Converters and packers of plastic film, sheet and trays get dust, shocks and misfeeds from static charge. They need an air-assisted ionizing bar that removes the charge without touching the work, which passes 100 to 600 mm in front of it. The bar bolts to two light machine brackets, 30 mm wide, with M4 clearance holes 200 to 320 mm apart. The space behind the brackets is free. Operators clean the emitters in place with a small brush and alcohol.

The supply exists already. It gives 5.6 kV AC at 50 Hz and up to 4 mA, has an earth stud, and is approved with one lead only: 20 kV silicone, 2 mm conductor, 4.5 mm over the insulation, 6 mm over screen and jacket. Dry, filtered air comes in 8 mm tube at 3 bar, 6 bar at most. Halls are at 0 to 45 °C and under 70% humidity. If one emitter is touched or shorted, the others must go on working.

The maker is a small machining and assembly shop for static-control equipment. Its mill travels 600 mm, and all tooling for the bar may cost 60,000 euros.

| Target | Value |
|---|---|
| Yearly volume | 2,000 |
| Width of work covered | 340 mm |
| Length, without leads and tube | 560 mm at most |
| Height; depth in front of the brackets | 50 mm; 30 mm at most |
| Mass without leads | 650 g at most |
| Decay from 1,000 to 100 V at 300 mm | 2 s at most |
| Current through a touched emitter | 8 µA at most |
| Live parts behind the front face | 2 mm at least |
| Air use at 3 bar | 180 L/min at most |
| Pull on the high-voltage lead | 50 N |
| Body to supply earth | 4 Ω at most |
| Parts and labour, without supply | 90 euros at most |

# The design

## Twenty points, each on its own small ration of current

Work 340 mm wide takes 18 emitters at 20 mm pitch. One more beyond each edge makes 20, with 380 mm between the end tips.

The touch limit settles the circuit. The supply can give 4 mA, 500 times what a touched emitter may pass, so the needles can't be wired straight to it. A resistor for each needle would need 5.6 kV / 8 µA = 700 MΩ, which means 20 special resistors and 40 high-voltage joints. Instead, I put a metal ring round the lead's insulation for each needle. Ring and conductor form a capacitor, no metal joins them, and a shorted needle leaves the others working.

A ring 16 mm long on the 4.5 mm core has 2π × 8.85 pF/m × 3.1 × 0.016 m / ln(4.5/2) = 3.4 pF. At 50 Hz and 5.6 kV that passes 6.0 µA. Fields at the ring's ends raise this to an estimated 6.6 µA. A 10 mm pitch would leave room for a ring of only about 6 mm and little over a third of the current, so 20 mm stays.

## One unbroken conductor

A separate rod in the bar would need a high-voltage joint to the lead, and air trapped round it could discharge. I strip jacket and screen from the approved lead and run its own core through all 20 rings. Insulating grease fills the 0.1 mm of diametral play. With a needle earthed, the insulation sees 7.9 kV peak, or 7.9 / (1 mm × ln(4.6/2)) = 9.5 kV/mm at the conductor. That is high, and it is the price of the approved lead's thin insulation.

## Air above the needles

An air passage behind the emitter bore would need 19 mm from front face to keyway, then 2 + 8.4 + 2 mm: 31.4 mm, over the depth limit. Above the bore it fits in a section 42 mm high and 24.5 mm deep. Blowing through the emitter bore itself won't do: openings wide enough for a brush would pass far more than 180 L/min.

A continuous slot spreads air well, but 180 L/min allows about 4.8 mm² of opening. Over 380 mm that is a slot 0.013 mm wide, which nobody can hold. Twenty drilled jets of 0.5 mm total 3.9 mm². At 3 bar they are choked: 3.9 mm² × 4 bar absolute × 11.8 L/min × a coefficient of 0.8 gives about 150 L/min. The passage has 55 mm², so pressure along it stays nearly even.

The jets start in a crease above the windows and slope 20° down. They cross the needles' level about 21 mm in front of the face and carry ions to the work.

## One profile for housing, duct and mount

Milling the body from solid would mean drilling a 15 mm bore 455 mm deep and throwing most of the bar away. A folded box with a separate air tube adds joints. One extrusion in aluminium 6063-T6 gives the bore, keyway, air passage and bolt slot at once, which serves the cost aim. A closed chamber keeps the walls near 2 mm. Filled in, it would add 82 mm² × 455 mm × 2.7 g/cm³ = 0.10 kg and take the bar past 650 g.

The shop saws the profile, mills 20 windows of 12 × 9.5 mm within its 600 mm travel, drills and taps it in a jig, and has it anodised. The window edges, 4.75 mm from the tips, are the earthed counter-electrode. Each end has a G1/8 port: one for the fitting, one for the plug that shuts the passage.

Fixed mounting holes would suit one bracket spacing. A slot 7.3 mm wide with a 4.3 mm mouth lets M4 bolts slide and keeps their heads from turning.

## A stack that sets its own pitch

One 400 mm insulator would need a large mould. Nineteen identical PVC spacers need a small one, and half a spacer closes each end. They butt together, so their length sets the pitch. Keys in the body's keyway and cheeks beside each ring's flats keep the needles facing the windows. A shed on each half lengthens the surface path from a ring's collar to the body to about 16 mm.

The rings are phosphor bronze, cold headed, with a 0.4 mm sleeve and a collar for the needle. The needles are 0.7 mm tungsten rod, cut and ground, and crimped in.

Nineteen spacers and two halves at ±0.07 mm can add 1.5 mm, and PVC grows more than aluminium: 47 × 10⁻⁶ × 400 mm × 25 K = 0.5 mm. A silicone buffer at each end takes half of this. It is 10 mm long when free and sits in 9 mm, pressing with about 6 N.

## Closing two live ends

Moulded PVC blocks hold the buffers and form wells for potting. Each has a 4.2 mm hole that squeezes the core and keeps the liquid silicone in. At the far end, the core's cut face lies under 5.5 mm of potting. At the entry, 6 mm of potting covers bare core and 6 mm covers jacket.

An M4 stop screw through the back blocks each block's key, so it carries the buffer's push and, at the entry, any pull on the lead. A bought M10 gland clamps the jacket. A compression-moulded EPDM boot covers it, because EPDM bears ozone; its rim on the body takes a push. Fitting, plug, gland, P-clip and fasteners are all bought.

## Building it along the lead

The needles are crimped into their rings. The lead is stripped, then takes the entry block, a buffer, an end spacer, greased rings and spacers in turn, the other end spacer and the last buffer. This stack slides into the body and its stop screw goes in. The end block follows with its own screw. Both ends are potted under vacuum with the bar upright. Then come the air fitting, gland, boot and plug, and after them the mounting bolts, earth lead and clip. The supply's connector is fitted last, so gland and boot can come up the lead.

## Check against the brief

- **Volume:** not shown. Moulds, extrusion and drill jigs suit 2,000 a year, but that means 40,000 each of jets, rings and needles; the shop's hours for them must be worked out.
- **Width:** met, 380 mm between end tips.
- **Length:** met, 501 mm over release ring and boot.
- **Height and depth:** met, 42 mm and 25 mm; the boot stands 0.5 mm in front of the face, and about 0.9 mm where the gland stretches it.
- **Mass:** met, 560 g.
- **Brackets:** met. At 320 mm spacing they reach 175 mm from the middle; the earth washer starts at 182 mm.
- **Decay:** to be tested at 300 mm, and the bar's effect at 100 and 600 mm too.
- **Touch current:** to be tested; about 6.6 µA estimated.
- **Live parts:** met, 2.8 mm behind the face, about 2.5 mm with all play taken up.
- **Cleaning:** to be tested. The windows let a small brush in, but alcohol can catch fire at live points, so a label must tell operators to switch off first and let it dry.
- **Air use:** to be tested; 150 L/min calculated, but very smooth jets could pass more than 180 and would need a smaller drill.
- **Air pressure:** met for the pressure alone. At 6 bar the thinnest wall, 1.46 mm beside a port, sees 0.6 × 4.87 / 1.46 = 2.0 MPa; 6063-T6 yields at about 170. The taper plug's wedging comes on top, and a safe tightening torque has yet to be found on cut profile.
- **Lead pull:** to be tested, both the gland's grip and the block's key, which the screw's round side touches only along a line.
- **Earth:** to be tested. Anodising insulates, so a toothed washer under the earth lug must bite through it.
- **Halls:** to be tested at 0 and 45 °C and at 70% humidity, with dust on the spacers; if current creeps over them, they need longer sheds.
- **Cost and tooling:** not costed. The single profile, the repeated spacer and the bought fittings serve them, but parts, labour, moulds, die and jigs must all be priced before release.

Some weak spots stay open. A short, cold stack leaves the buffers 0.1 mm of squeeze at most, and perhaps none, so they must be made longer. The potted stack can't be repaired and is replaced whole with its lead; the buyer has still to be asked about that. The screws in the back keep brackets away from the bar's ends.

The insulation works at high stress, and that I can't accept untested: a puncture under a ring would put its needle straight on the supply's 4 mA, where operators clean. Before release, sample bars must pass a life test at raised voltage with all needles earthed, and every potted bar a short one; if the core fails, wider rings and spacers must make room for an insulating tube over it, and life and decay must be tested again, as the tube costs some ion current. The model doesn't yet have the tube or the wider rings and spacers.

design.py (build123d, millimetres) builds the pieces and their assembly, and ends with product, the parts list, where each made piece names the folder of its shop programs. Its other words: bodies: what moves as one, the first standing still; joins: how the copies of a body hold; joints: a tree, each at 0 in the pose drawn; after: joints that move first; holds_by: the pair that keeps a setting, or hand, or load; stops: copies that meet at the end of a range; cables: drawn only; order: each copy with the way it comes from, and how far; show: about six seconds of the product at work; stands: false if it is held, hung or bolted down; mounted: what a wall, door or bench holds; comes_out: pulls right out; along: threaded on before the wire is fixed; in_place: wound, tied or threaded where it sits; yearly: how many are made in a year; spec: the ratings, loads, sizes and flows of such a product; harnesses: wires and cables with their ends, holds and runs, cut to length; tolerances: datums, sizes and fits that matter, by piece.

FILE: design.py
"""Air-assisted AC ionizing bar.

The high-voltage lead's own core runs unbroken through 20 rings, each of which carries a needle.
A ring has 3.7 pF to the 5.6 kV core and 1.5 pF to the body: its needle stands at 4 kV, and passes 6.6 microamps if touched.
The earthed window edges, 4.75 mm from the tips, are the counter-electrode.
Twenty 0.5 mm jets blow 150 L/min of air at 3 bar past the windows' mouths, and carry the ions from there to the work.
"""
from math import cos, radians, sin, tan

from build123d import *


# Body. x runs along the bar; y and z count from the emitter axis, and the windows face -y.
LENGTH, HEIGHT, WALL = 455, 42, 2
EMITTERS, PITCH = 20, 20
AXIS_HEIGHT = 13
TOP = HEIGHT - AXIS_HEIGHT
FRONT = -9.5
BACK = 15
FACE_H, BEVEL = 12, 4
BROW, CROWN = (-1.5, 23), (6.5, TOP)  # lower and upper edge of the top bevel
EDGE_R, CORNER_R = 0.4, 1.5
WINDOW_W, WINDOW_H, WINDOW_DEPTH = 12, 9.5, 4.2
WINDOW_R = 1.2  # left by the end mill
BORE = 15
KEYWAY_W, KEYWAY_TO = 3.2, 9.5
TIP_WAY_Y = -8  # a groove that faces the keyway lets the tips pass on their way in
SPINE = 4  # metal under the screws in the back
CHAMBER = [(-0.5, 21), (6, 21), (10, 17), (10, 14.5), (13, 14.5), (13, 27), (7.5, 27)]  # keeps the walls even
AIR_AT = (3, 13.5)
AIR_D = 8.4  # leaves stock for the ports' tap drill
PORT_D, PORT_PITCH, PORT_DEPTH, PORT_DRILL, PORT_DRILL_DEPTH = 9.73, 0.907, 10, 8.8, 13  # ISO 228 G1/8
LIP, RISER = 6.5, 2.4  # the crease: the jets start square in its open riser, and blow along the lip
JET_D, JET_ANGLE, JET_DEPTH, JET_RISE = 0.5, 20, 4.5, 1.5  # the rise over the lip is room for a 3 mm drill bush
SLOT_W, SLOT_H, SLOT_MOUTH = 7.3, 3.2, 4.3  # for ISO 4017 M4 heads
SLOT_Z = 9  # the washers pass the screws in the back
M4, M4_PITCH = 4, 0.7
END = LENGTH / 2
STOP_X, CLIP_X, EARTH_X, MOUNT_X = END - 16, END - 7, 186, 150  # screws and bolts in the back
MOUNTS = {1: -1, 2: 1}  # each mounting bolt's side
BACK_HOLES = [-STOP_X, EARTH_X, STOP_X, CLIP_X]
EMITTER_X = [(i - (EMITTERS - 1) / 2) * PITCH for i in range(EMITTERS)]

# Lead and emitters
KILOVOLTS = 5.6
LEAD_D, CORE_D = 6, 4.5  # over the jacket, and over the silicone that is extruded on the 2 mm conductor
CORE_END_X, SCREEN_END_X = -221, 217.5  # the cut end and the turned-back screen each lie in potting
LEAD_OUT = 25  # both leads go on for 2.5 m; the supply's plug and a ring lug are fitted to them last
RING_D, RING_L, RING_R = 5.4, 16, 0.15
RING_BORE = 4.6  # threaded on with insulating grease, which fills the play
COLLAR_D, COLLAR_W = 8, 2.5
COLLAR_AF = 5.8  # two flats between the spacers' cheeks keep the needle facing the window
NEEDLE_D, NEEDLE_SEAT = 0.7, 1.1  # crimped in a blind hole, whose floor sets the tip's height
FACETS, FACET_ANGLE = 3, 10  # the ground point
TIP_Y = FRONT + 2.8  # the tips clear a finger laid on the window
NEEDLE_L = round(-TIP_Y - COLLAR_D / 2 + NEEDLE_SEAT, 1)

# Mouldings
DRAFT, PLAY, ROOT_R, LEAD_IN = 0.5, 0.1, 0.4, 0.5
STACK_D = BORE - 0.3
BARREL_D, BARREL_BORE, BARREL_DRAFT = 8.2, RING_D + 2 * PLAY, 0.7
BARREL_L = (PITCH - COLLAR_W) / 2 - PLAY
CHEEK_W, CHEEK_GAP = 4, COLLAR_AF + PLAY
WEB, WEB_HOLE = 2, CORE_D + 3 * PLAY
SHED_D, SHED_BORE, SHED_H, SHED_DRAFT = 12.6, 10.4, 2.7, 2  # makes the creepage from collar to body 16 mm
KEY_W, KEY_TO = 2.9, KEYWAY_TO - 0.4
STACK_END = EMITTERS * PITCH / 2
BUFFER_D, BUFFER_BORE, BUFFER_L = 8, 4, 10
BUFFER_ROOM = 8
BUFFER_X = STACK_END + (WEB + BUFFER_ROOM) / 2
SOCKET_D, SOCKET_L = 10.6, 6  # takes the buffer
BLOCK_X = BUFFER_X + BUFFER_ROOM / 2 - SOCKET_L
SET_BACK = 1  # the fitting seats on the body, clear of the block
END_BLOCK_L = END - SET_BACK - BLOCK_X
SHOULDER = STOP_X - M4 / 2 - BLOCK_X  # a block's key ends here, against the side of its stop screw
FLAT_Y = 6.5  # a stop screw's head seats on the body with its tip clear of this flat
FLOOR, END_WELL, ENTRY_WELL = 2.5, 10.4, 8.6
SEAL_D = CORE_D - 0.3  # each floor squeezes the soft core: it holds it in place and keeps the potting in
NECK_D, NECK_L = 13, 4  # carries the gland past the air plug
ENTRY_BLOCK_L = END - BLOCK_X + NECK_L
GLAND_THREAD, GLAND_PITCH, GLAND_DEPTH = 10, 1, 8  # M10 x 1; the gland's seven turns strip at about 2 kN
BOOT_D, BOOT_TIP_D, BOOT_L, BOOT_STEP = 20, 17.5, 32, (18, 23)
BOOT_BORE, BOOT_MOUTH, BOOT_WALL = 13.4, 15.2, 3  # stretched 8% over the gland

# Bought parts; the teeth and seals inside fitting and gland aren't drawn
FITTING_AF, FITTING_HEX_L, FITTING_NOSE_D, FITTING_L = 13, 8.5, 11.5, 10.5
FITTING_THREAD_L, FITTING_BORE, AIR_TUBE = 7, 6, 8  # ISO 14743 socket for 8 mm tube
RELEASE_D, RELEASE_T, RELEASE_STROKE = 13, 2, 1.2
RELEASE_STEM_D, RELEASE_STEM_L = 9.6, 5
PLUG_L, PLUG_OUT = 8, 2  # DIN 906 R1/8
FLUTE_L = PLUG_L + 2  # in the boot
CLIP_BORE, CLIP_T, CLIP_W, CLIP_REACH = 2.8, 1, 8, 7  # screwed shut on the 3 mm earth lead
SCREW_L, BOLT_L, M4_AF, WASHER_D, WASHER_T, LUG_T = 8, 20, 7, 9, 0.8, 0.8


def taper(length, draft=DRAFT):
    """What the draft takes off a radius over this length."""
    return length * tan(radians(draft))


def on_lip(along, above=0):
    """(y, z) of a place counted along the air lip from the window face's upper edge."""
    a = radians(JET_ANGLE)
    return FRONT + along * cos(a) - above * sin(a), FACE_H / 2 + along * sin(a) + above * cos(a)


JET_AT = on_lip(LIP, JET_RISE)
JET_WAY = (0, cos(radians(JET_ANGLE)), sin(radians(JET_ANGLE)))
FACET_WAYS = [Vector(1, 0, 0).rotate(Axis.Y, -FACET_ANGLE).rotate(Axis.Z, 360 * i / FACETS) for i in range(FACETS)]
WELL_FROM, WELL_TO = SOCKET_L + FLOOR, ENTRY_BLOCK_L - GLAND_DEPTH
WELL_MOUTH_R = ENTRY_WELL / 2 + taper(WELL_TO - WELL_FROM)
END_MOUTH_R = END_WELL / 2 + taper(END_BLOCK_L - WELL_FROM)
# Stretches of half-section that both blocks, and both pottings, share
SEAL = [(SOCKET_L, SEAL_D / 2 + LEAD_IN), (SOCKET_L + LEAD_IN, SEAL_D / 2),
        (WELL_FROM - LEAD_IN, SEAL_D / 2), (WELL_FROM, SEAL_D / 2 + LEAD_IN)]
SOCKET = [(0, STACK_D / 2), (0, SOCKET_D / 2), (SOCKET_L, SOCKET_D / 2 - taper(SOCKET_L))]
POTTING_FOOT = [SEAL[-1], (WELL_FROM - LEAD_IN + (CORE_D - SEAL_D) / 2, CORE_D / 2)]
FROM_LEFT = (Align.MIN, Align.CENTER)
FROM_BELOW = (Align.CENTER, Align.MIN)
UP = (Align.CENTER, Align.CENTER, Align.MIN)
DOWN = (Align.CENTER, Align.CENTER, Align.MAX)


def body_section():
    chin = -FACE_H / 2 - BEVEL
    flange = BACK - WALL
    with BuildSketch() as chamber:
        Polygon(*CHAMBER, align=None)
        fillet(chamber.vertices(), WALL / 2)
    with BuildSketch() as section:
        Polygon((FRONT, FACE_H / 2), (FRONT, -FACE_H / 2), (FRONT + BEVEL, chin), (SPINE, chin), (-chin, -SPINE),
                (flange, -SPINE), (flange, -AXIS_HEIGHT), (BACK, -AXIS_HEIGHT), (BACK, TOP), CROWN, BROW,
                on_lip(LIP, RISER), on_lip(LIP), align=None)
        fillet([v for v in section.vertices() if v.Y > AIR_AT[1]], CORNER_R)
        with Locations((flange - SLOT_H, SLOT_Z)):
            Rectangle(SLOT_H, SLOT_W, align=FROM_LEFT, mode=Mode.SUBTRACT)
            Rectangle(SLOT_H + WALL, SLOT_MOUTH, align=FROM_LEFT, mode=Mode.SUBTRACT)
        fillet([v for v in section.vertices() if v.Y < AIR_AT[1]], EDGE_R)
        Circle(BORE / 2, mode=Mode.SUBTRACT)
        with Locations((TIP_WAY_Y, 0)):
            RectangleRounded(KEYWAY_TO - TIP_WAY_Y, KEYWAY_W, EDGE_R, align=FROM_LEFT, mode=Mode.SUBTRACT)
        with Locations(AIR_AT):
            Circle(AIR_D / 2, mode=Mode.SUBTRACT)
        add(chamber.sketch, mode=Mode.SUBTRACT)
    return section.face()


def make_body():
    with BuildPart() as body:
        with BuildSketch(Plane.YZ):
            add(body_section())
        extrude(amount=END, both=True)
        with BuildSketch(Plane.XZ.offset(-FRONT)):  # windows; the mill breaks their edges by 0.2
            with GridLocations(PITCH, 0, EMITTERS, 1):
                RectangleRounded(WINDOW_W, WINDOW_H, WINDOW_R)
        extrude(amount=-WINDOW_DEPTH, mode=Mode.SUBTRACT)
        with BuildSketch(Plane((0, *JET_AT), x_dir=(1, 0, 0), z_dir=JET_WAY)):  # jets
            with GridLocations(PITCH, 0, EMITTERS, 1):
                Circle(JET_D / 2)
        extrude(amount=JET_DEPTH, mode=Mode.SUBTRACT)
        with BuildSketch(Plane.YZ.offset(-END), Plane.YZ.offset(END - PORT_DEPTH)):  # air ports
            with Locations(AIR_AT):
                Circle(PORT_D / 2)
        extrude(amount=PORT_DEPTH, mode=Mode.SUBTRACT)
        with BuildSketch(Plane.YZ.offset(-END), Plane.YZ.offset(END - PORT_DRILL_DEPTH)):
            with Locations(AIR_AT):
                Circle(PORT_DRILL / 2)
        extrude(amount=PORT_DRILL_DEPTH, mode=Mode.SUBTRACT)
        with BuildSketch(Plane.XZ):  # stop, earth and clip screws
            with Locations([(x, 0) for x in BACK_HOLES]):
                Circle(M4 / 2)
        extrude(amount=-BACK, mode=Mode.SUBTRACT)
    return body.part


def drafted(outside, bore, root, tip, draft):
    """Half-section of a moulded tube that thins from x = root to x = tip: out along its bore, back along its outside."""
    thinner = taper(tip - root, draft)
    return [(root, bore / 2), (tip, bore / 2 + thinner), (tip, outside / 2 - thinner), (root, outside / 2)]


def corners(sketch, *places):
    return [sketch.vertices().sort_by_distance(place)[0] for place in places]


def key(length):
    """The rib that runs in the body's keyway."""
    root = STACK_D / 2 - 2 * LEAD_IN
    with BuildPart() as rib:
        with BuildSketch(Plane.YZ):
            with Locations((root, 0)):
                Rectangle(KEY_TO - root, KEY_W, align=FROM_LEFT)
        extrude(amount=length, taper=DRAFT)
    return rib.part


def screw_room(length):
    """The room over a block's flat; the stop screw stands just outside its shoulder."""
    with BuildPart() as room:
        with BuildSketch():
            Polygon((SHOULDER, FLAT_Y), (length, FLAT_Y - taper(length - SHOULDER)), (length, BORE), (SHOULDER, BORE), align=None)
        extrude(amount=BORE / 2, both=True)
    return room.part


def make_end_spacer():
    face, tip = WEB / 2, PITCH / 2
    rib = key(face)
    with BuildPart() as spacer:
        with BuildSketch() as half:  # web, barrel and shed; the rest is air, which keeps the ring's capacitance to the body low
            Polygon((0, WEB_HOLE / 2), (face, WEB_HOLE / 2), *drafted(BARREL_D, BARREL_BORE, face, tip, BARREL_DRAFT),
                    *drafted(SHED_D, SHED_BORE, face, face + SHED_H, SHED_DRAFT), (face, STACK_D / 2 - LEAD_IN),
                    (face - LEAD_IN, STACK_D / 2), (0, STACK_D / 2), align=None)
            fillet(corners(half, *[(face, d / 2) for d in (BARREL_D, SHED_BORE, SHED_D)]), ROOT_R)
            fillet(corners(half, (face, BARREL_BORE / 2)), ROOT_R - PLAY)
        revolve(axis=Axis.X)
        with BuildSketch(Plane.YZ.offset(BARREL_L)):  # room for the collar, between two cheeks whose ends set the pitch
            Circle(SHED_BORE / 2)
            with GridLocations(0, CHEEK_GAP + WALL, 1, 2):
                Rectangle(CHEEK_W, WALL, mode=Mode.SUBTRACT)
        extrude(amount=COLLAR_W, mode=Mode.SUBTRACT)
        add(rib.chamfer(LEAD_IN, None, rib.edges().group_by(Axis.X)[-1]))
    return spacer.part


def make_spacer():
    with BuildPart() as spacer:
        add(make_end_spacer())
        mirror(about=Plane.YZ)
    return spacer.part


def make_buffer():
    with BuildPart() as buffer:
        with BuildSketch(Plane.YZ):
            Circle(BUFFER_D / 2)
            Circle(BUFFER_BORE / 2, mode=Mode.SUBTRACT)
        extrude(amount=BUFFER_L / 2, both=True)
    return buffer.part


def make_end_block():
    with BuildPart() as block:
        with BuildSketch() as half:  # socket, floor and potting well
            Polygon(*SOCKET, *SEAL, (WELL_FROM, END_WELL / 2), (END_BLOCK_L, END_MOUTH_R),
                    (END_BLOCK_L, STACK_D / 2 - taper(END_BLOCK_L)), align=None)
            fillet(corners(half, SOCKET[-1], (WELL_FROM, END_WELL / 2)), ROOT_R)
        revolve(axis=Axis.X)
        add(key(SHOULDER))
        add(screw_room(END_BLOCK_L), mode=Mode.SUBTRACT)
    return block.part


def make_entry_block():
    neck = END_BLOCK_L
    with BuildPart() as block:
        with BuildSketch() as half:  # socket, floor, potting well, gland thread and neck
            Polygon(*SOCKET, *SEAL, (WELL_FROM, ENTRY_WELL / 2), (WELL_TO, WELL_MOUTH_R),
                    (WELL_TO, GLAND_THREAD / 2), (ENTRY_BLOCK_L, GLAND_THREAD / 2),
                    (ENTRY_BLOCK_L, NECK_D / 2 - taper(ENTRY_BLOCK_L - neck)), (neck, NECK_D / 2),
                    (neck, STACK_D / 2 - taper(neck)), align=None)
            fillet(corners(half, SOCKET[-1], (WELL_FROM, ENTRY_WELL / 2), (WELL_TO, GLAND_THREAD / 2), (neck, NECK_D / 2)), ROOT_R)
        revolve(axis=Axis.X)
        add(key(SHOULDER))
        add(screw_room(ENTRY_BLOCK_L), mode=Mode.SUBTRACT)
    return block.part


def make_end_potting():
    """Fills the end block's well round the core's cut end; the origin is the block's."""
    cut = -CORE_END_X - BLOCK_X
    with BuildPart() as resin:
        with BuildSketch() as half:
            Polygon(*POTTING_FOOT, (cut, CORE_D / 2), (cut, 0), (END_BLOCK_L, 0), (END_BLOCK_L, END_MOUTH_R),
                    (WELL_FROM, END_WELL / 2), align=None)
            fillet(corners(half, (WELL_FROM, END_WELL / 2)), ROOT_R)
        revolve(axis=Axis.X)
    return resin.part


def make_entry_potting():
    """Fills the entry block's well round the end of screen and jacket; the origin is the block's."""
    cut = SCREEN_END_X - BLOCK_X
    with BuildPart() as resin:
        with BuildSketch() as half:
            Polygon(*POTTING_FOOT, (cut, CORE_D / 2), (cut, LEAD_D / 2), (WELL_TO, LEAD_D / 2), (WELL_TO, WELL_MOUTH_R),
                    (WELL_FROM, ENTRY_WELL / 2), align=None)
            fillet(corners(half, (WELL_FROM, ENTRY_WELL / 2)), ROOT_R)
        revolve(axis=Axis.X)
    return resin.part


def make_coupling_ring():
    with BuildPart() as ring:
        with BuildSketch() as half:  # sleeve and collar, their edges rounded against corona
            with Locations((0, RING_BORE / 2)):
                RectangleRounded(RING_L, (RING_D - RING_BORE) / 2, RING_R, align=FROM_BELOW)
                Rectangle(COLLAR_W, (COLLAR_D - RING_BORE) / 2, align=FROM_BELOW)
            fillet(half.vertices().group_by(Axis.Y)[-1], EDGE_R)
        revolve(axis=Axis.X)
        Box(PITCH, COLLAR_AF, BORE, mode=Mode.INTERSECT)
        with Locations((0, 0, COLLAR_D / 2)):
            Hole(NEEDLE_D / 2, NEEDLE_SEAT)
    return ring.part


def make_needle():
    with BuildPart() as needle:
        Cylinder(NEEDLE_D / 2, NEEDLE_L, align=UP)
        for way in FACET_WAYS:
            split(bisect_by=Plane((0, 0, NEEDLE_L), z_dir=way), keep=Keep.BOTTOM)
    return needle.part


def make_boot():
    inside = BOOT_L - BOOT_WALL
    with BuildPart() as boot:
        with BuildSketch() as half:
            Polygon((0, BOOT_MOUTH / 2), (NECK_L, BOOT_MOUTH / 2), (NECK_L + BOOT_WALL, BOOT_BORE / 2),
                    (BOOT_STEP[0], BOOT_BORE / 2), (inside, BOOT_TIP_D / 2 - BOOT_WALL), (inside, LEAD_D / 2),
                    (BOOT_L, LEAD_D / 2), (BOOT_L, BOOT_TIP_D / 2), (BOOT_STEP[1], BOOT_TIP_D / 2),
                    (BOOT_STEP[0], BOOT_D / 2), (0, BOOT_D / 2), align=None)
            fillet([v for v in half.vertices() if v.Y > BOOT_MOUTH / 2 + PLAY], WALL / 2)
        revolve(axis=Axis.X)
        with BuildSketch(Plane.YZ):  # flute in which the air plug backs right out
            with Locations(AIR_AT):
                Circle(PORT_D / 2 + EDGE_R)
        extrude(amount=FLUTE_L, mode=Mode.SUBTRACT)
    return boot.part


def hexagon(flats, height):
    """A hexagon with turned-off corners, standing on z = 0."""
    corner = flats / 2 / cos(radians(30))
    drop = (corner - flats / 2) * tan(radians(40))
    with BuildPart() as blank:
        with BuildSketch(Plane.XZ):
            Polygon((0, 0), (flats / 2 - PLAY, 0), (corner + PLAY, drop), (corner + PLAY, height - drop),
                    (flats / 2 - PLAY, height), (0, height), align=None)
        revolve(axis=Axis.Z)
        with BuildSketch():
            RegularPolygon(corner, 6)
        extrude(amount=height, mode=Mode.INTERSECT)
    return blank.part


def make_air_fitting():
    with BuildPart() as fitting:
        add(hexagon(FITTING_AF, FITTING_HEX_L))
        Cylinder(FITTING_NOSE_D / 2, FITTING_L, align=UP)
        chamfer(fitting.edges().sort_by(Axis.Z)[-1], EDGE_R)
        Cylinder(PORT_D / 2, FITTING_THREAD_L, align=DOWN)
        with Locations((0, 0, FITTING_L)):
            CounterBoreHole(FITTING_BORE / 2, (AIR_TUBE + PLAY) / 2, FITTING_L - WALL / 2)
            Hole((RELEASE_STEM_D + PLAY) / 2, RELEASE_STEM_L)
    return fitting.part


def make_release_ring():
    with BuildPart() as ring:
        Cylinder(RELEASE_D / 2, RELEASE_T, align=UP)
        fillet(ring.edges().filter_by(GeomType.CIRCLE), RELEASE_T / 3)
        Cylinder(RELEASE_STEM_D / 2, RELEASE_STEM_L, align=DOWN)
        Hole((AIR_TUBE + PLAY) / 2)
    return ring.part


def make_air_plug(socket=5):
    with BuildPart() as plug:
        Cylinder(PORT_D / 2, PLUG_L, align=DOWN)
        chamfer(plug.edges().filter_by(GeomType.CIRCLE), EDGE_R)
        with BuildSketch():
            RegularPolygon(socket / 2, 6, major_radius=False)
        extrude(amount=-socket, mode=Mode.SUBTRACT)
    return plug.part


def make_gland(thread_l=7, flats=13, hex_h=3.5, cap_d=14.5, cap_from=5.5, height=18, dome=(6, 2)):
    with BuildPart() as gland:
        with Locations((0, 0, cap_from)):
            Cylinder(cap_d / 2, height - cap_from, align=UP)
        chamfer(gland.edges().sort_by(Axis.Z)[-1], dome[1], dome[0], reference=gland.faces().sort_by(Axis.Z)[-1])
        with Locations((0, 0, -thread_l)):
            Cylinder(GLAND_THREAD / 2, thread_l + cap_from, align=UP)
        add(hexagon(flats, hex_h))
        Hole(LEAD_D / 2)
    return gland.part


def make_cable_clip(hole=4.3):
    loop = CLIP_BORE / 2 + CLIP_T
    with BuildPart() as clip:
        with BuildSketch(Plane.YZ):
            with Locations((-CLIP_W / 2, CLIP_T)):
                Rectangle(CLIP_W / 2 + CLIP_REACH, 2 * CLIP_T, align=FROM_LEFT)
            with Locations((CLIP_REACH, loop)):
                Circle(loop)
                Circle(CLIP_BORE / 2, mode=Mode.SUBTRACT)
        extrude(amount=CLIP_W / 2, both=True)
        Hole(hole / 2)
    return clip.part


def make_screw(head_d=8, head_h=3.1, cross=(4.4, 1, 2)):
    with BuildPart() as screw:
        Cylinder(head_d / 2, head_h, align=UP)
        fillet(screw.edges().sort_by(Axis.Z)[-1], head_h / 2)
        Cylinder(M4 / 2, SCREW_L, align=DOWN)
        with Locations(Pos(Z=head_h), Pos(Z=head_h) * Rot(Z=90)):
            Box(*cross, align=DOWN, mode=Mode.SUBTRACT)
    return screw.part


def make_bolt(head_h=2.8):
    with BuildPart() as bolt:
        add(hexagon(M4_AF, head_h))
        Cylinder(M4 / 2, BOLT_L, align=DOWN)
    return bolt.part


def make_nut(height=3.2):
    with BuildPart() as nut:
        add(hexagon(M4_AF, height))
        Hole(M4 / 2)
    return nut.part


def make_washer(outside=WASHER_D, bore=4.3):
    with BuildPart() as washer:
        Cylinder(outside / 2, WASHER_T, align=UP)
        Hole(bore / 2)
    return washer.part


def at(x, y=0, z=0):
    """A place in the product, counted from the middle of the emitter axis."""
    return [x, y, z + AXIS_HEIGHT]


if __name__ == "__main__":
    to_front, to_back = Rot(90, 0, 0), Rot(-90, 0, 0)
    to_left, to_right = Rot(0, -90, 90), Rot(0, 90, 90)
    turned = Rot(0, 180, 0)
    spacer, end_spacer, buffer = make_spacer(), make_end_spacer(), make_buffer()
    ring, needle = make_coupling_ring(), make_needle()
    screw, bolt, nut = make_screw(), make_bolt(), make_nut()
    washer, spring_washer = make_washer(), make_washer(outside=7.6, bore=4.1)
    mounts = [side * MOUNT_X for side in MOUNTS.values()]
    assembly = Compound(children=[
        Pos(*at(0)) * make_body(),  # Body-1
        *[Pos(*at(x + PITCH / 2)) * spacer for x in EMITTER_X[:-1]],  # Spacer
        Pos(*at(-STACK_END)) * end_spacer,  # End spacer-1
        Pos(*at(STACK_END)) * turned * end_spacer,  # End spacer-2
        *[Pos(*at(x)) * buffer for x in (-BUFFER_X, BUFFER_X)],  # Buffer
        *[Pos(*at(x)) * to_front * ring for x in EMITTER_X],  # Coupling ring
        *[Pos(*at(x, TIP_Y + NEEDLE_L)) * to_front * needle for x in EMITTER_X],  # Needle
        Pos(*at(-BLOCK_X)) * turned * make_end_block(),  # End block-1
        Pos(*at(-BLOCK_X)) * turned * make_end_potting(),  # End potting-1
        Pos(*at(BLOCK_X)) * make_entry_block(),  # Entry block-1
        Pos(*at(BLOCK_X)) * make_entry_potting(),  # Entry potting-1
        Pos(*at(END + NECK_L)) * to_right * make_gland(),  # Gland-1
        Pos(*at(END)) * make_boot(),  # Boot-1
        *[Pos(*at(x, BACK)) * to_back * screw for x in (-STOP_X, STOP_X)],  # Stop screw, thread lock
        Pos(*at(-END, *AIR_AT)) * to_left * make_air_fitting(),  # Air fitting-1
        Pos(*at(-END - FITTING_L - RELEASE_STROKE, *AIR_AT)) * to_left * make_release_ring(),  # Release ring-1
        Pos(*at(END + PLUG_OUT, *AIR_AT)) * to_right * make_air_plug(),  # Air plug-1
        Pos(*at(EARTH_X, BACK)) * to_back * make_washer(outside=8),  # Toothed washer-1
        Pos(*at(EARTH_X, BACK + WASHER_T + LUG_T)) * to_back * screw,  # Earth screw-1
        Pos(*at(CLIP_X, BACK)) * to_back * make_cable_clip(),  # Cable clip-1
        Pos(*at(CLIP_X, BACK + 2 * CLIP_T)) * to_back * screw,  # Clip screw-1
        *[Pos(*at(x, BACK - WALL, SLOT_Z)) * to_front * bolt for x in mounts],  # Mounting bolt
        *[Pos(*at(x, BACK, SLOT_Z)) * to_back * washer for x in mounts],  # Washer
        *[Pos(*at(x, BACK + WASHER_T, SLOT_Z)) * to_back * spring_washer for x in mounts],  # Spring washer
        *[Pos(*at(x, BACK + 2 * WASHER_T, SLOT_Z)) * to_back * nut for x in mounts],  # Nut
    ])


def port_thread(male, start, end):
    return {"male": male, "d": PORT_D, "pitch": PORT_PITCH, "from": start, "to": end}


def put(copies, way, travel):
    return {"put": copies, "from": way, "travel": travel}


LEFT, RIGHT, AHEAD, BEHIND = [-1, 0, 0], [1, 0, 0], [0, -1, 0], [0, 1, 0]
NUMBERS = range(1, EMITTERS + 1)
THREADED = ["Buffer-2", "End spacer-2", f"@emitter {EMITTERS}",
            *[copy for n in reversed(NUMBERS[:-1]) for copy in (f"Spacer-{n}", f"@emitter {n}")], "End spacer-1", "Buffer-1"]
LOOSE, NUT_TURNS = 360, round((BOLT_L - WALL - 2 * WASHER_T) / M4_PITCH)
BOLTS_MEET = WASHER_D - 2 * MOUNT_X
IVORY = "#e6d9d6 plastic"
FITTING = "push-in fitting G1/8 for 8 mm tube, 10 bar, with thread sealant"
GLAND_SEAT = {"male": False, "d": GLAND_THREAD, "pitch": GLAND_PITCH, "from": [ENTRY_BLOCK_L, 0, 0], "to": [WELL_TO, 0, 0]}
SEAL_X, LEAD_END = BLOCK_X + SOCKET_L + FLOOR / 2, END + BOOT_L + LEAD_OUT
HV_CORE = ["HV", "1", "1", "white", 0.004]  # the most amps that the supply gives
IN_CLIP, LUG_WAY = (BACK + CLIP_T + CLIP_BORE / 2, -CLIP_REACH), [cos(radians(20)), 0, -sin(radians(20))]

product = {
    "name": "Ionizing static eliminator bar",
    "yearly": 2000,
    "pieces": {
        "Body": {"folder": "body", "material": "aluminium 6063-T6", "finish": "anodised aluminium",
                 "threads": [port_thread(False, [s * END, *AIR_AT], [s * (END - PORT_DEPTH), *AIR_AT]) for s in (-1, 1)]},
        "Spacer": {"folder": "spacer", "material": "PVC", "finish": IVORY},
        "End spacer": {"folder": "end_spacer", "material": "PVC", "finish": IVORY},
        "Buffer": {"folder": "buffer", "material": "silicone", "finish": "white rubber"},
        "Coupling ring": {"folder": "coupling_ring", "material": "phosphor bronze", "finish": "bronze"},
        "Needle": {"folder": "needle", "material": "tungsten", "finish": "steel"},  # bare ground tungsten
        "End block": {"folder": "end_block", "material": "PVC", "finish": IVORY},
        "End potting": {"folder": "end_potting", "material": "silicone", "finish": "black rubber"},
        "Entry block": {"folder": "entry_block", "material": "PVC", "finish": IVORY, "threads": [GLAND_SEAT]},
        "Entry potting": {"folder": "entry_potting", "material": "silicone", "finish": "black rubber"},
        "Boot": {"folder": "boot", "material": "rubber EPDM", "finish": "black rubber"},
        "Gland": {"bought": "GLAND M10"},
        "Stop screw, thread lock": {"bought": "ISO7045 M4x8"},  # a dry nylon patch, harmless to PVC
        "Air fitting": {"bought": FITTING, "material": "brass", "finish": "brass", "grams": 10,
                        "threads": [port_thread(True, [0, 0, 0], [0, 0, -FITTING_THREAD_L])]},
        "Release ring": {"bought": FITTING, "material": "acetal (POM)", "finish": "#2c3190 plastic", "grams": 0.4},
        "Air plug": {"bought": "socket pipe plug DIN 906 R1/8, with thread sealant", "material": "stainless steel 304",
                     "finish": "stainless steel", "grams": 4, "threads": [port_thread(True, [0, 0, 0], [0, 0, -PLUG_L])]},
        "Toothed washer": {"bought": "serrated lock washer DIN 6798 A4.3", "material": "stainless steel 304",
                           "finish": "stainless steel", "grams": 0.2},  # drawn pressed flat and without its teeth
        "Earth screw": {"bought": "ISO7045 M4x8"},
        "Cable clip": {"bought": "nylon P-clip for 3 mm cable, M4", "material": "PA6", "finish": "black plastic", "grams": 0.3},
        "Clip screw": {"bought": "ISO7045 M4x8"},
        "Mounting bolt": {"bought": "ISO4017 M4x20"},
        "Washer": {"bought": "ISO7089 M4"},
        "Spring washer": {"bought": "spring lock washer DIN 128 A4", "material": "spring steel",
                          "finish": "zinc steel", "grams": 0.2},  # drawn pressed flat and without its split
        "Nut": {"bought": "ISO4032 M4"},
    },
    "bodies": {"bar": ["Body-1"], "release ring": ["Release ring-1"],
               **{f"bolt {n}": [f"Mounting bolt-{n}", f"Washer-{n}", f"Spring washer-{n}"] for n in MOUNTS},  # loose washers
               **{f"nut {n}": [f"Nut-{n}"] for n in MOUNTS}},
    "joins": [
        *[[f"Needle-{n}", f"Coupling ring-{n}", "crimp"] for n in NUMBERS],  # by a hollow punch, with the ring on a mandrel
        ["End potting-1", "End block-1", "glue"],
        ["Entry potting-1", "Entry block-1", "glue"],
        ["Boot-1", "Gland-1", "glue"],  # stretched on, with cyanoacrylate; its rim on the body's end takes a push on the lead
    ],
    "joints": [
        {"name": "release", "type": "slide", "on": "bar", "moves": "release ring", "at": at(-END - FITTING_L, *AIR_AT),
         "axis": RIGHT, "range": [0, RELEASE_STROKE]},  # the fitting's own spring teeth return it
        # Each bolt runs the whole slot once the other is moved out of its way
        *[{"name": f"bolt {n}", "type": "slide", "on": "bar", "moves": f"bolt {n}", "at": at(side * MOUNT_X, BACK, SLOT_Z),
           "axis": [side, 0, 0], "range": [BOLTS_MEET, END - MOUNT_X + M4_AF], "comes_out": True,
           "after": {f"nut {n}": LOOSE}, "holds_by": [f"Mounting bolt-{n}", "Body-1"]} for n, side in MOUNTS.items()],
        *[{"name": f"nut {n}", "type": "screw", "on": f"bolt {n}", "moves": f"nut {n}", "at": at(side * MOUNT_X, BACK, SLOT_Z),
           "axis": BEHIND, "pitch": M4_PITCH, "range": [0, 360 * NUT_TURNS], "comes_out": True} for n, side in MOUNTS.items()],
    ],
    "stops": [{"joint": "release", "at": RELEASE_STROKE, "between": ["Release ring-1", "Air fitting-1"]},
              *[{"joint": f"bolt {n}", "at": BOLTS_MEET, "between": ["Washer-1", "Washer-2"]} for n in MOUNTS]],
    "order": [
        {"put": ["Body-1"]},
        *[{"group": f"emitter {n}", "steps": [{"put": [f"Coupling ring-{n}"]}, put([f"Needle-{n}"], AHEAD, NEEDLE_L)]} for n in NUMBERS],
        {"group": "stack", "steps": [  # threaded on the lead's bared core; the last buffer grips it and keeps all on
            {"put": ["Entry block-1"]},
            *[put([copy], LEFT, LENGTH) for copy in THREADED]]},
        put(["@stack"], RIGHT, LENGTH),
        put(["Stop screw, thread lock-2"], BEHIND, 15),
        put(["End block-1"], LEFT, 40),  # over the degreased end of the core, and held in against the buffers
        put(["Stop screw, thread lock-1"], BEHIND, 15),
        {"put": ["End potting-1"], "in_place": "poured"},
        {"put": ["Entry potting-1"], "in_place": "poured"},
        put(["Air fitting-1", "Release ring-1"], LEFT, 15),
        put(["Gland-1"], RIGHT, 15),
        put(["Boot-1"], RIGHT, 30),
        {"put": ["Air plug-1"], "path": [[PLUG_L - PLUG_OUT + 1, 0, 0], [0, *AIR_AT]]},
        *[put([f"Mounting bolt-{n}"], [side, 0, 0], 90) for n, side in MOUNTS.items()],
        put(["Washer-1", "Washer-2"], BEHIND, 25),
        put(["Spring washer-1", "Spring washer-2"], BEHIND, 25),
        put(["Nut-1", "Nut-2"], BEHIND, 25),
        put(["Toothed washer-1"], BEHIND, 15),
        put(["Earth screw-1"], BEHIND, 15),
        put(["Cable clip-1"], BEHIND, 15),
        put(["Clip screw-1"], BEHIND, 15),
    ],
    "harnesses": [
        # One cable with no joint: jacket and screen are stripped from the length in the bar. The supply earths the screen
        {"name": "High-voltage lead", "after": "Entry block-1",
         "ends": {"cut end": {"by": "open", "at": at(CORE_END_X), "out": RIGHT},
                  "screen end": {"by": "strip", "at": at(SCREEN_END_X), "along": RIGHT},
                  "supply": {"by": "open", "at": at(LEAD_END), "out": LEFT}},
         "holds": {"end seal": {"by": "End block-1", "at": at(-SEAL_X), "along": RIGHT, "after": "End block-1"},
                   **{f"ring {n}": {"by": f"Coupling ring-{n}", "at": at(x), "along": RIGHT, "after": f"@emitter {n}"}
                      for n, x in zip(NUMBERS, EMITTER_X)},
                   "entry seal": {"by": "Entry block-1", "at": at(SEAL_X), "along": RIGHT},
                   "gland": {"by": "Gland-1", "at": at(END + BOOT_L / 2), "along": RIGHT, "after": "Gland-1"}},
         "runs": [["cut end", -CORE_END_X - SEAL_X, "end seal", SEAL_X - EMITTER_X[-1], "ring 1",
                   *[word for n in NUMBERS[1:] for word in (PITCH, f"ring {n}")], SEAL_X - EMITTER_X[-1], "entry seal",
                   SCREEN_END_X - SEAL_X, "screen end", 26, "gland", 41.1, "supply"]],
         "cables": [{"kind": "1x2.5 silicone 20 kV cable", "d": CORE_D, "from": "cut end", "to": "screen end", "cores": [HV_CORE]},
                    {"kind": "1x2.5 screened silicone 20 kV cable", "d": LEAD_D, "from": "screen end", "to": "supply", "cores": [HV_CORE]}]},
        {"name": "Earth lead", "after": "Toothed washer-1",
         "ends": {"body": {"on": "Toothed washer-1", "by": "ring M4", "at": at(EARTH_X, BACK + WASHER_T), "out": LUG_WAY, "row": BEHIND},
                  "supply": {"by": "open", "at": at(LEAD_END, BACK + WALL), "out": LEFT}},
         "holds": {"clip": {"by": "Cable clip-1", "at": at(CLIP_X, *IN_CLIP), "along": RIGHT, "after": "Cable clip-1"}},
         "runs": [["body", 25, "clip", 64.6, "supply"]],
         "wires": [["PE", "body.1", "supply.1", "1.5 mm2 green-yellow"]]},
    ],
    "show": [{"move": {"nut 1": LOOSE, "nut 2": LOOSE}, "seconds": 1}, {"move": {"bolt 1": -60, "bolt 2": -60}, "seconds": 2},
             {"move": {"nut 1": 0, "nut 2": 0}, "seconds": 1},
             {"move": {"release": RELEASE_STROKE}, "seconds": 1}, {"move": {"release": 0}, "seconds": 1}],
    "stands": False,
    "mounted": ["Mounting bolt-1", "Mounting bolt-2"],  # in use the machine's brackets lie under the washers
    "tolerances": {"Spacer": {"datums": [[-PITCH / 2, 0, (CHEEK_GAP + BARREL_D) / 4]],  # these add up to the stack's length
                              "features": [{"at": [PITCH / 2, 0, (CHEEK_GAP + BARREL_D) / 4], "place": 0.07}]}},
    "spec": {
        # The watts are those of the outside supply, which has the switch and the fuse; the bar takes under 1 W
        "size": [None, None, HEIGHT], "grams": 560, "volts": 1000 * KILOVOLTS, "watts": 20, "bar": 6, "range_c": [0, 45], "celsius": [0, 45],
        "wetted": ["Body-1", "Air fitting-1", "Air plug-1"], "meets": ["clean dry air", "ozone"],
        "mates": [["Body-1", "G1/8", at(-END, *AIR_AT), LEFT],  # the one inlet; the thread beside the boot takes only its plug
                  ["Air fitting-1", "push-in 8"], ["Mounting bolt-1", "M4"], ["Mounting bolt-2", "M4"]],
        "loads": [{"in": "Body-1", "bar": 6}],
        "flows": [{"of": "air", "bar": 3, "in": at(-END - FITTING_HEX_L, *AIR_AT),
                   "out": at(EMITTER_X[-1], *on_lip(LIP + JET_D, JET_RISE)), "bore": JET_D}],
    },
}
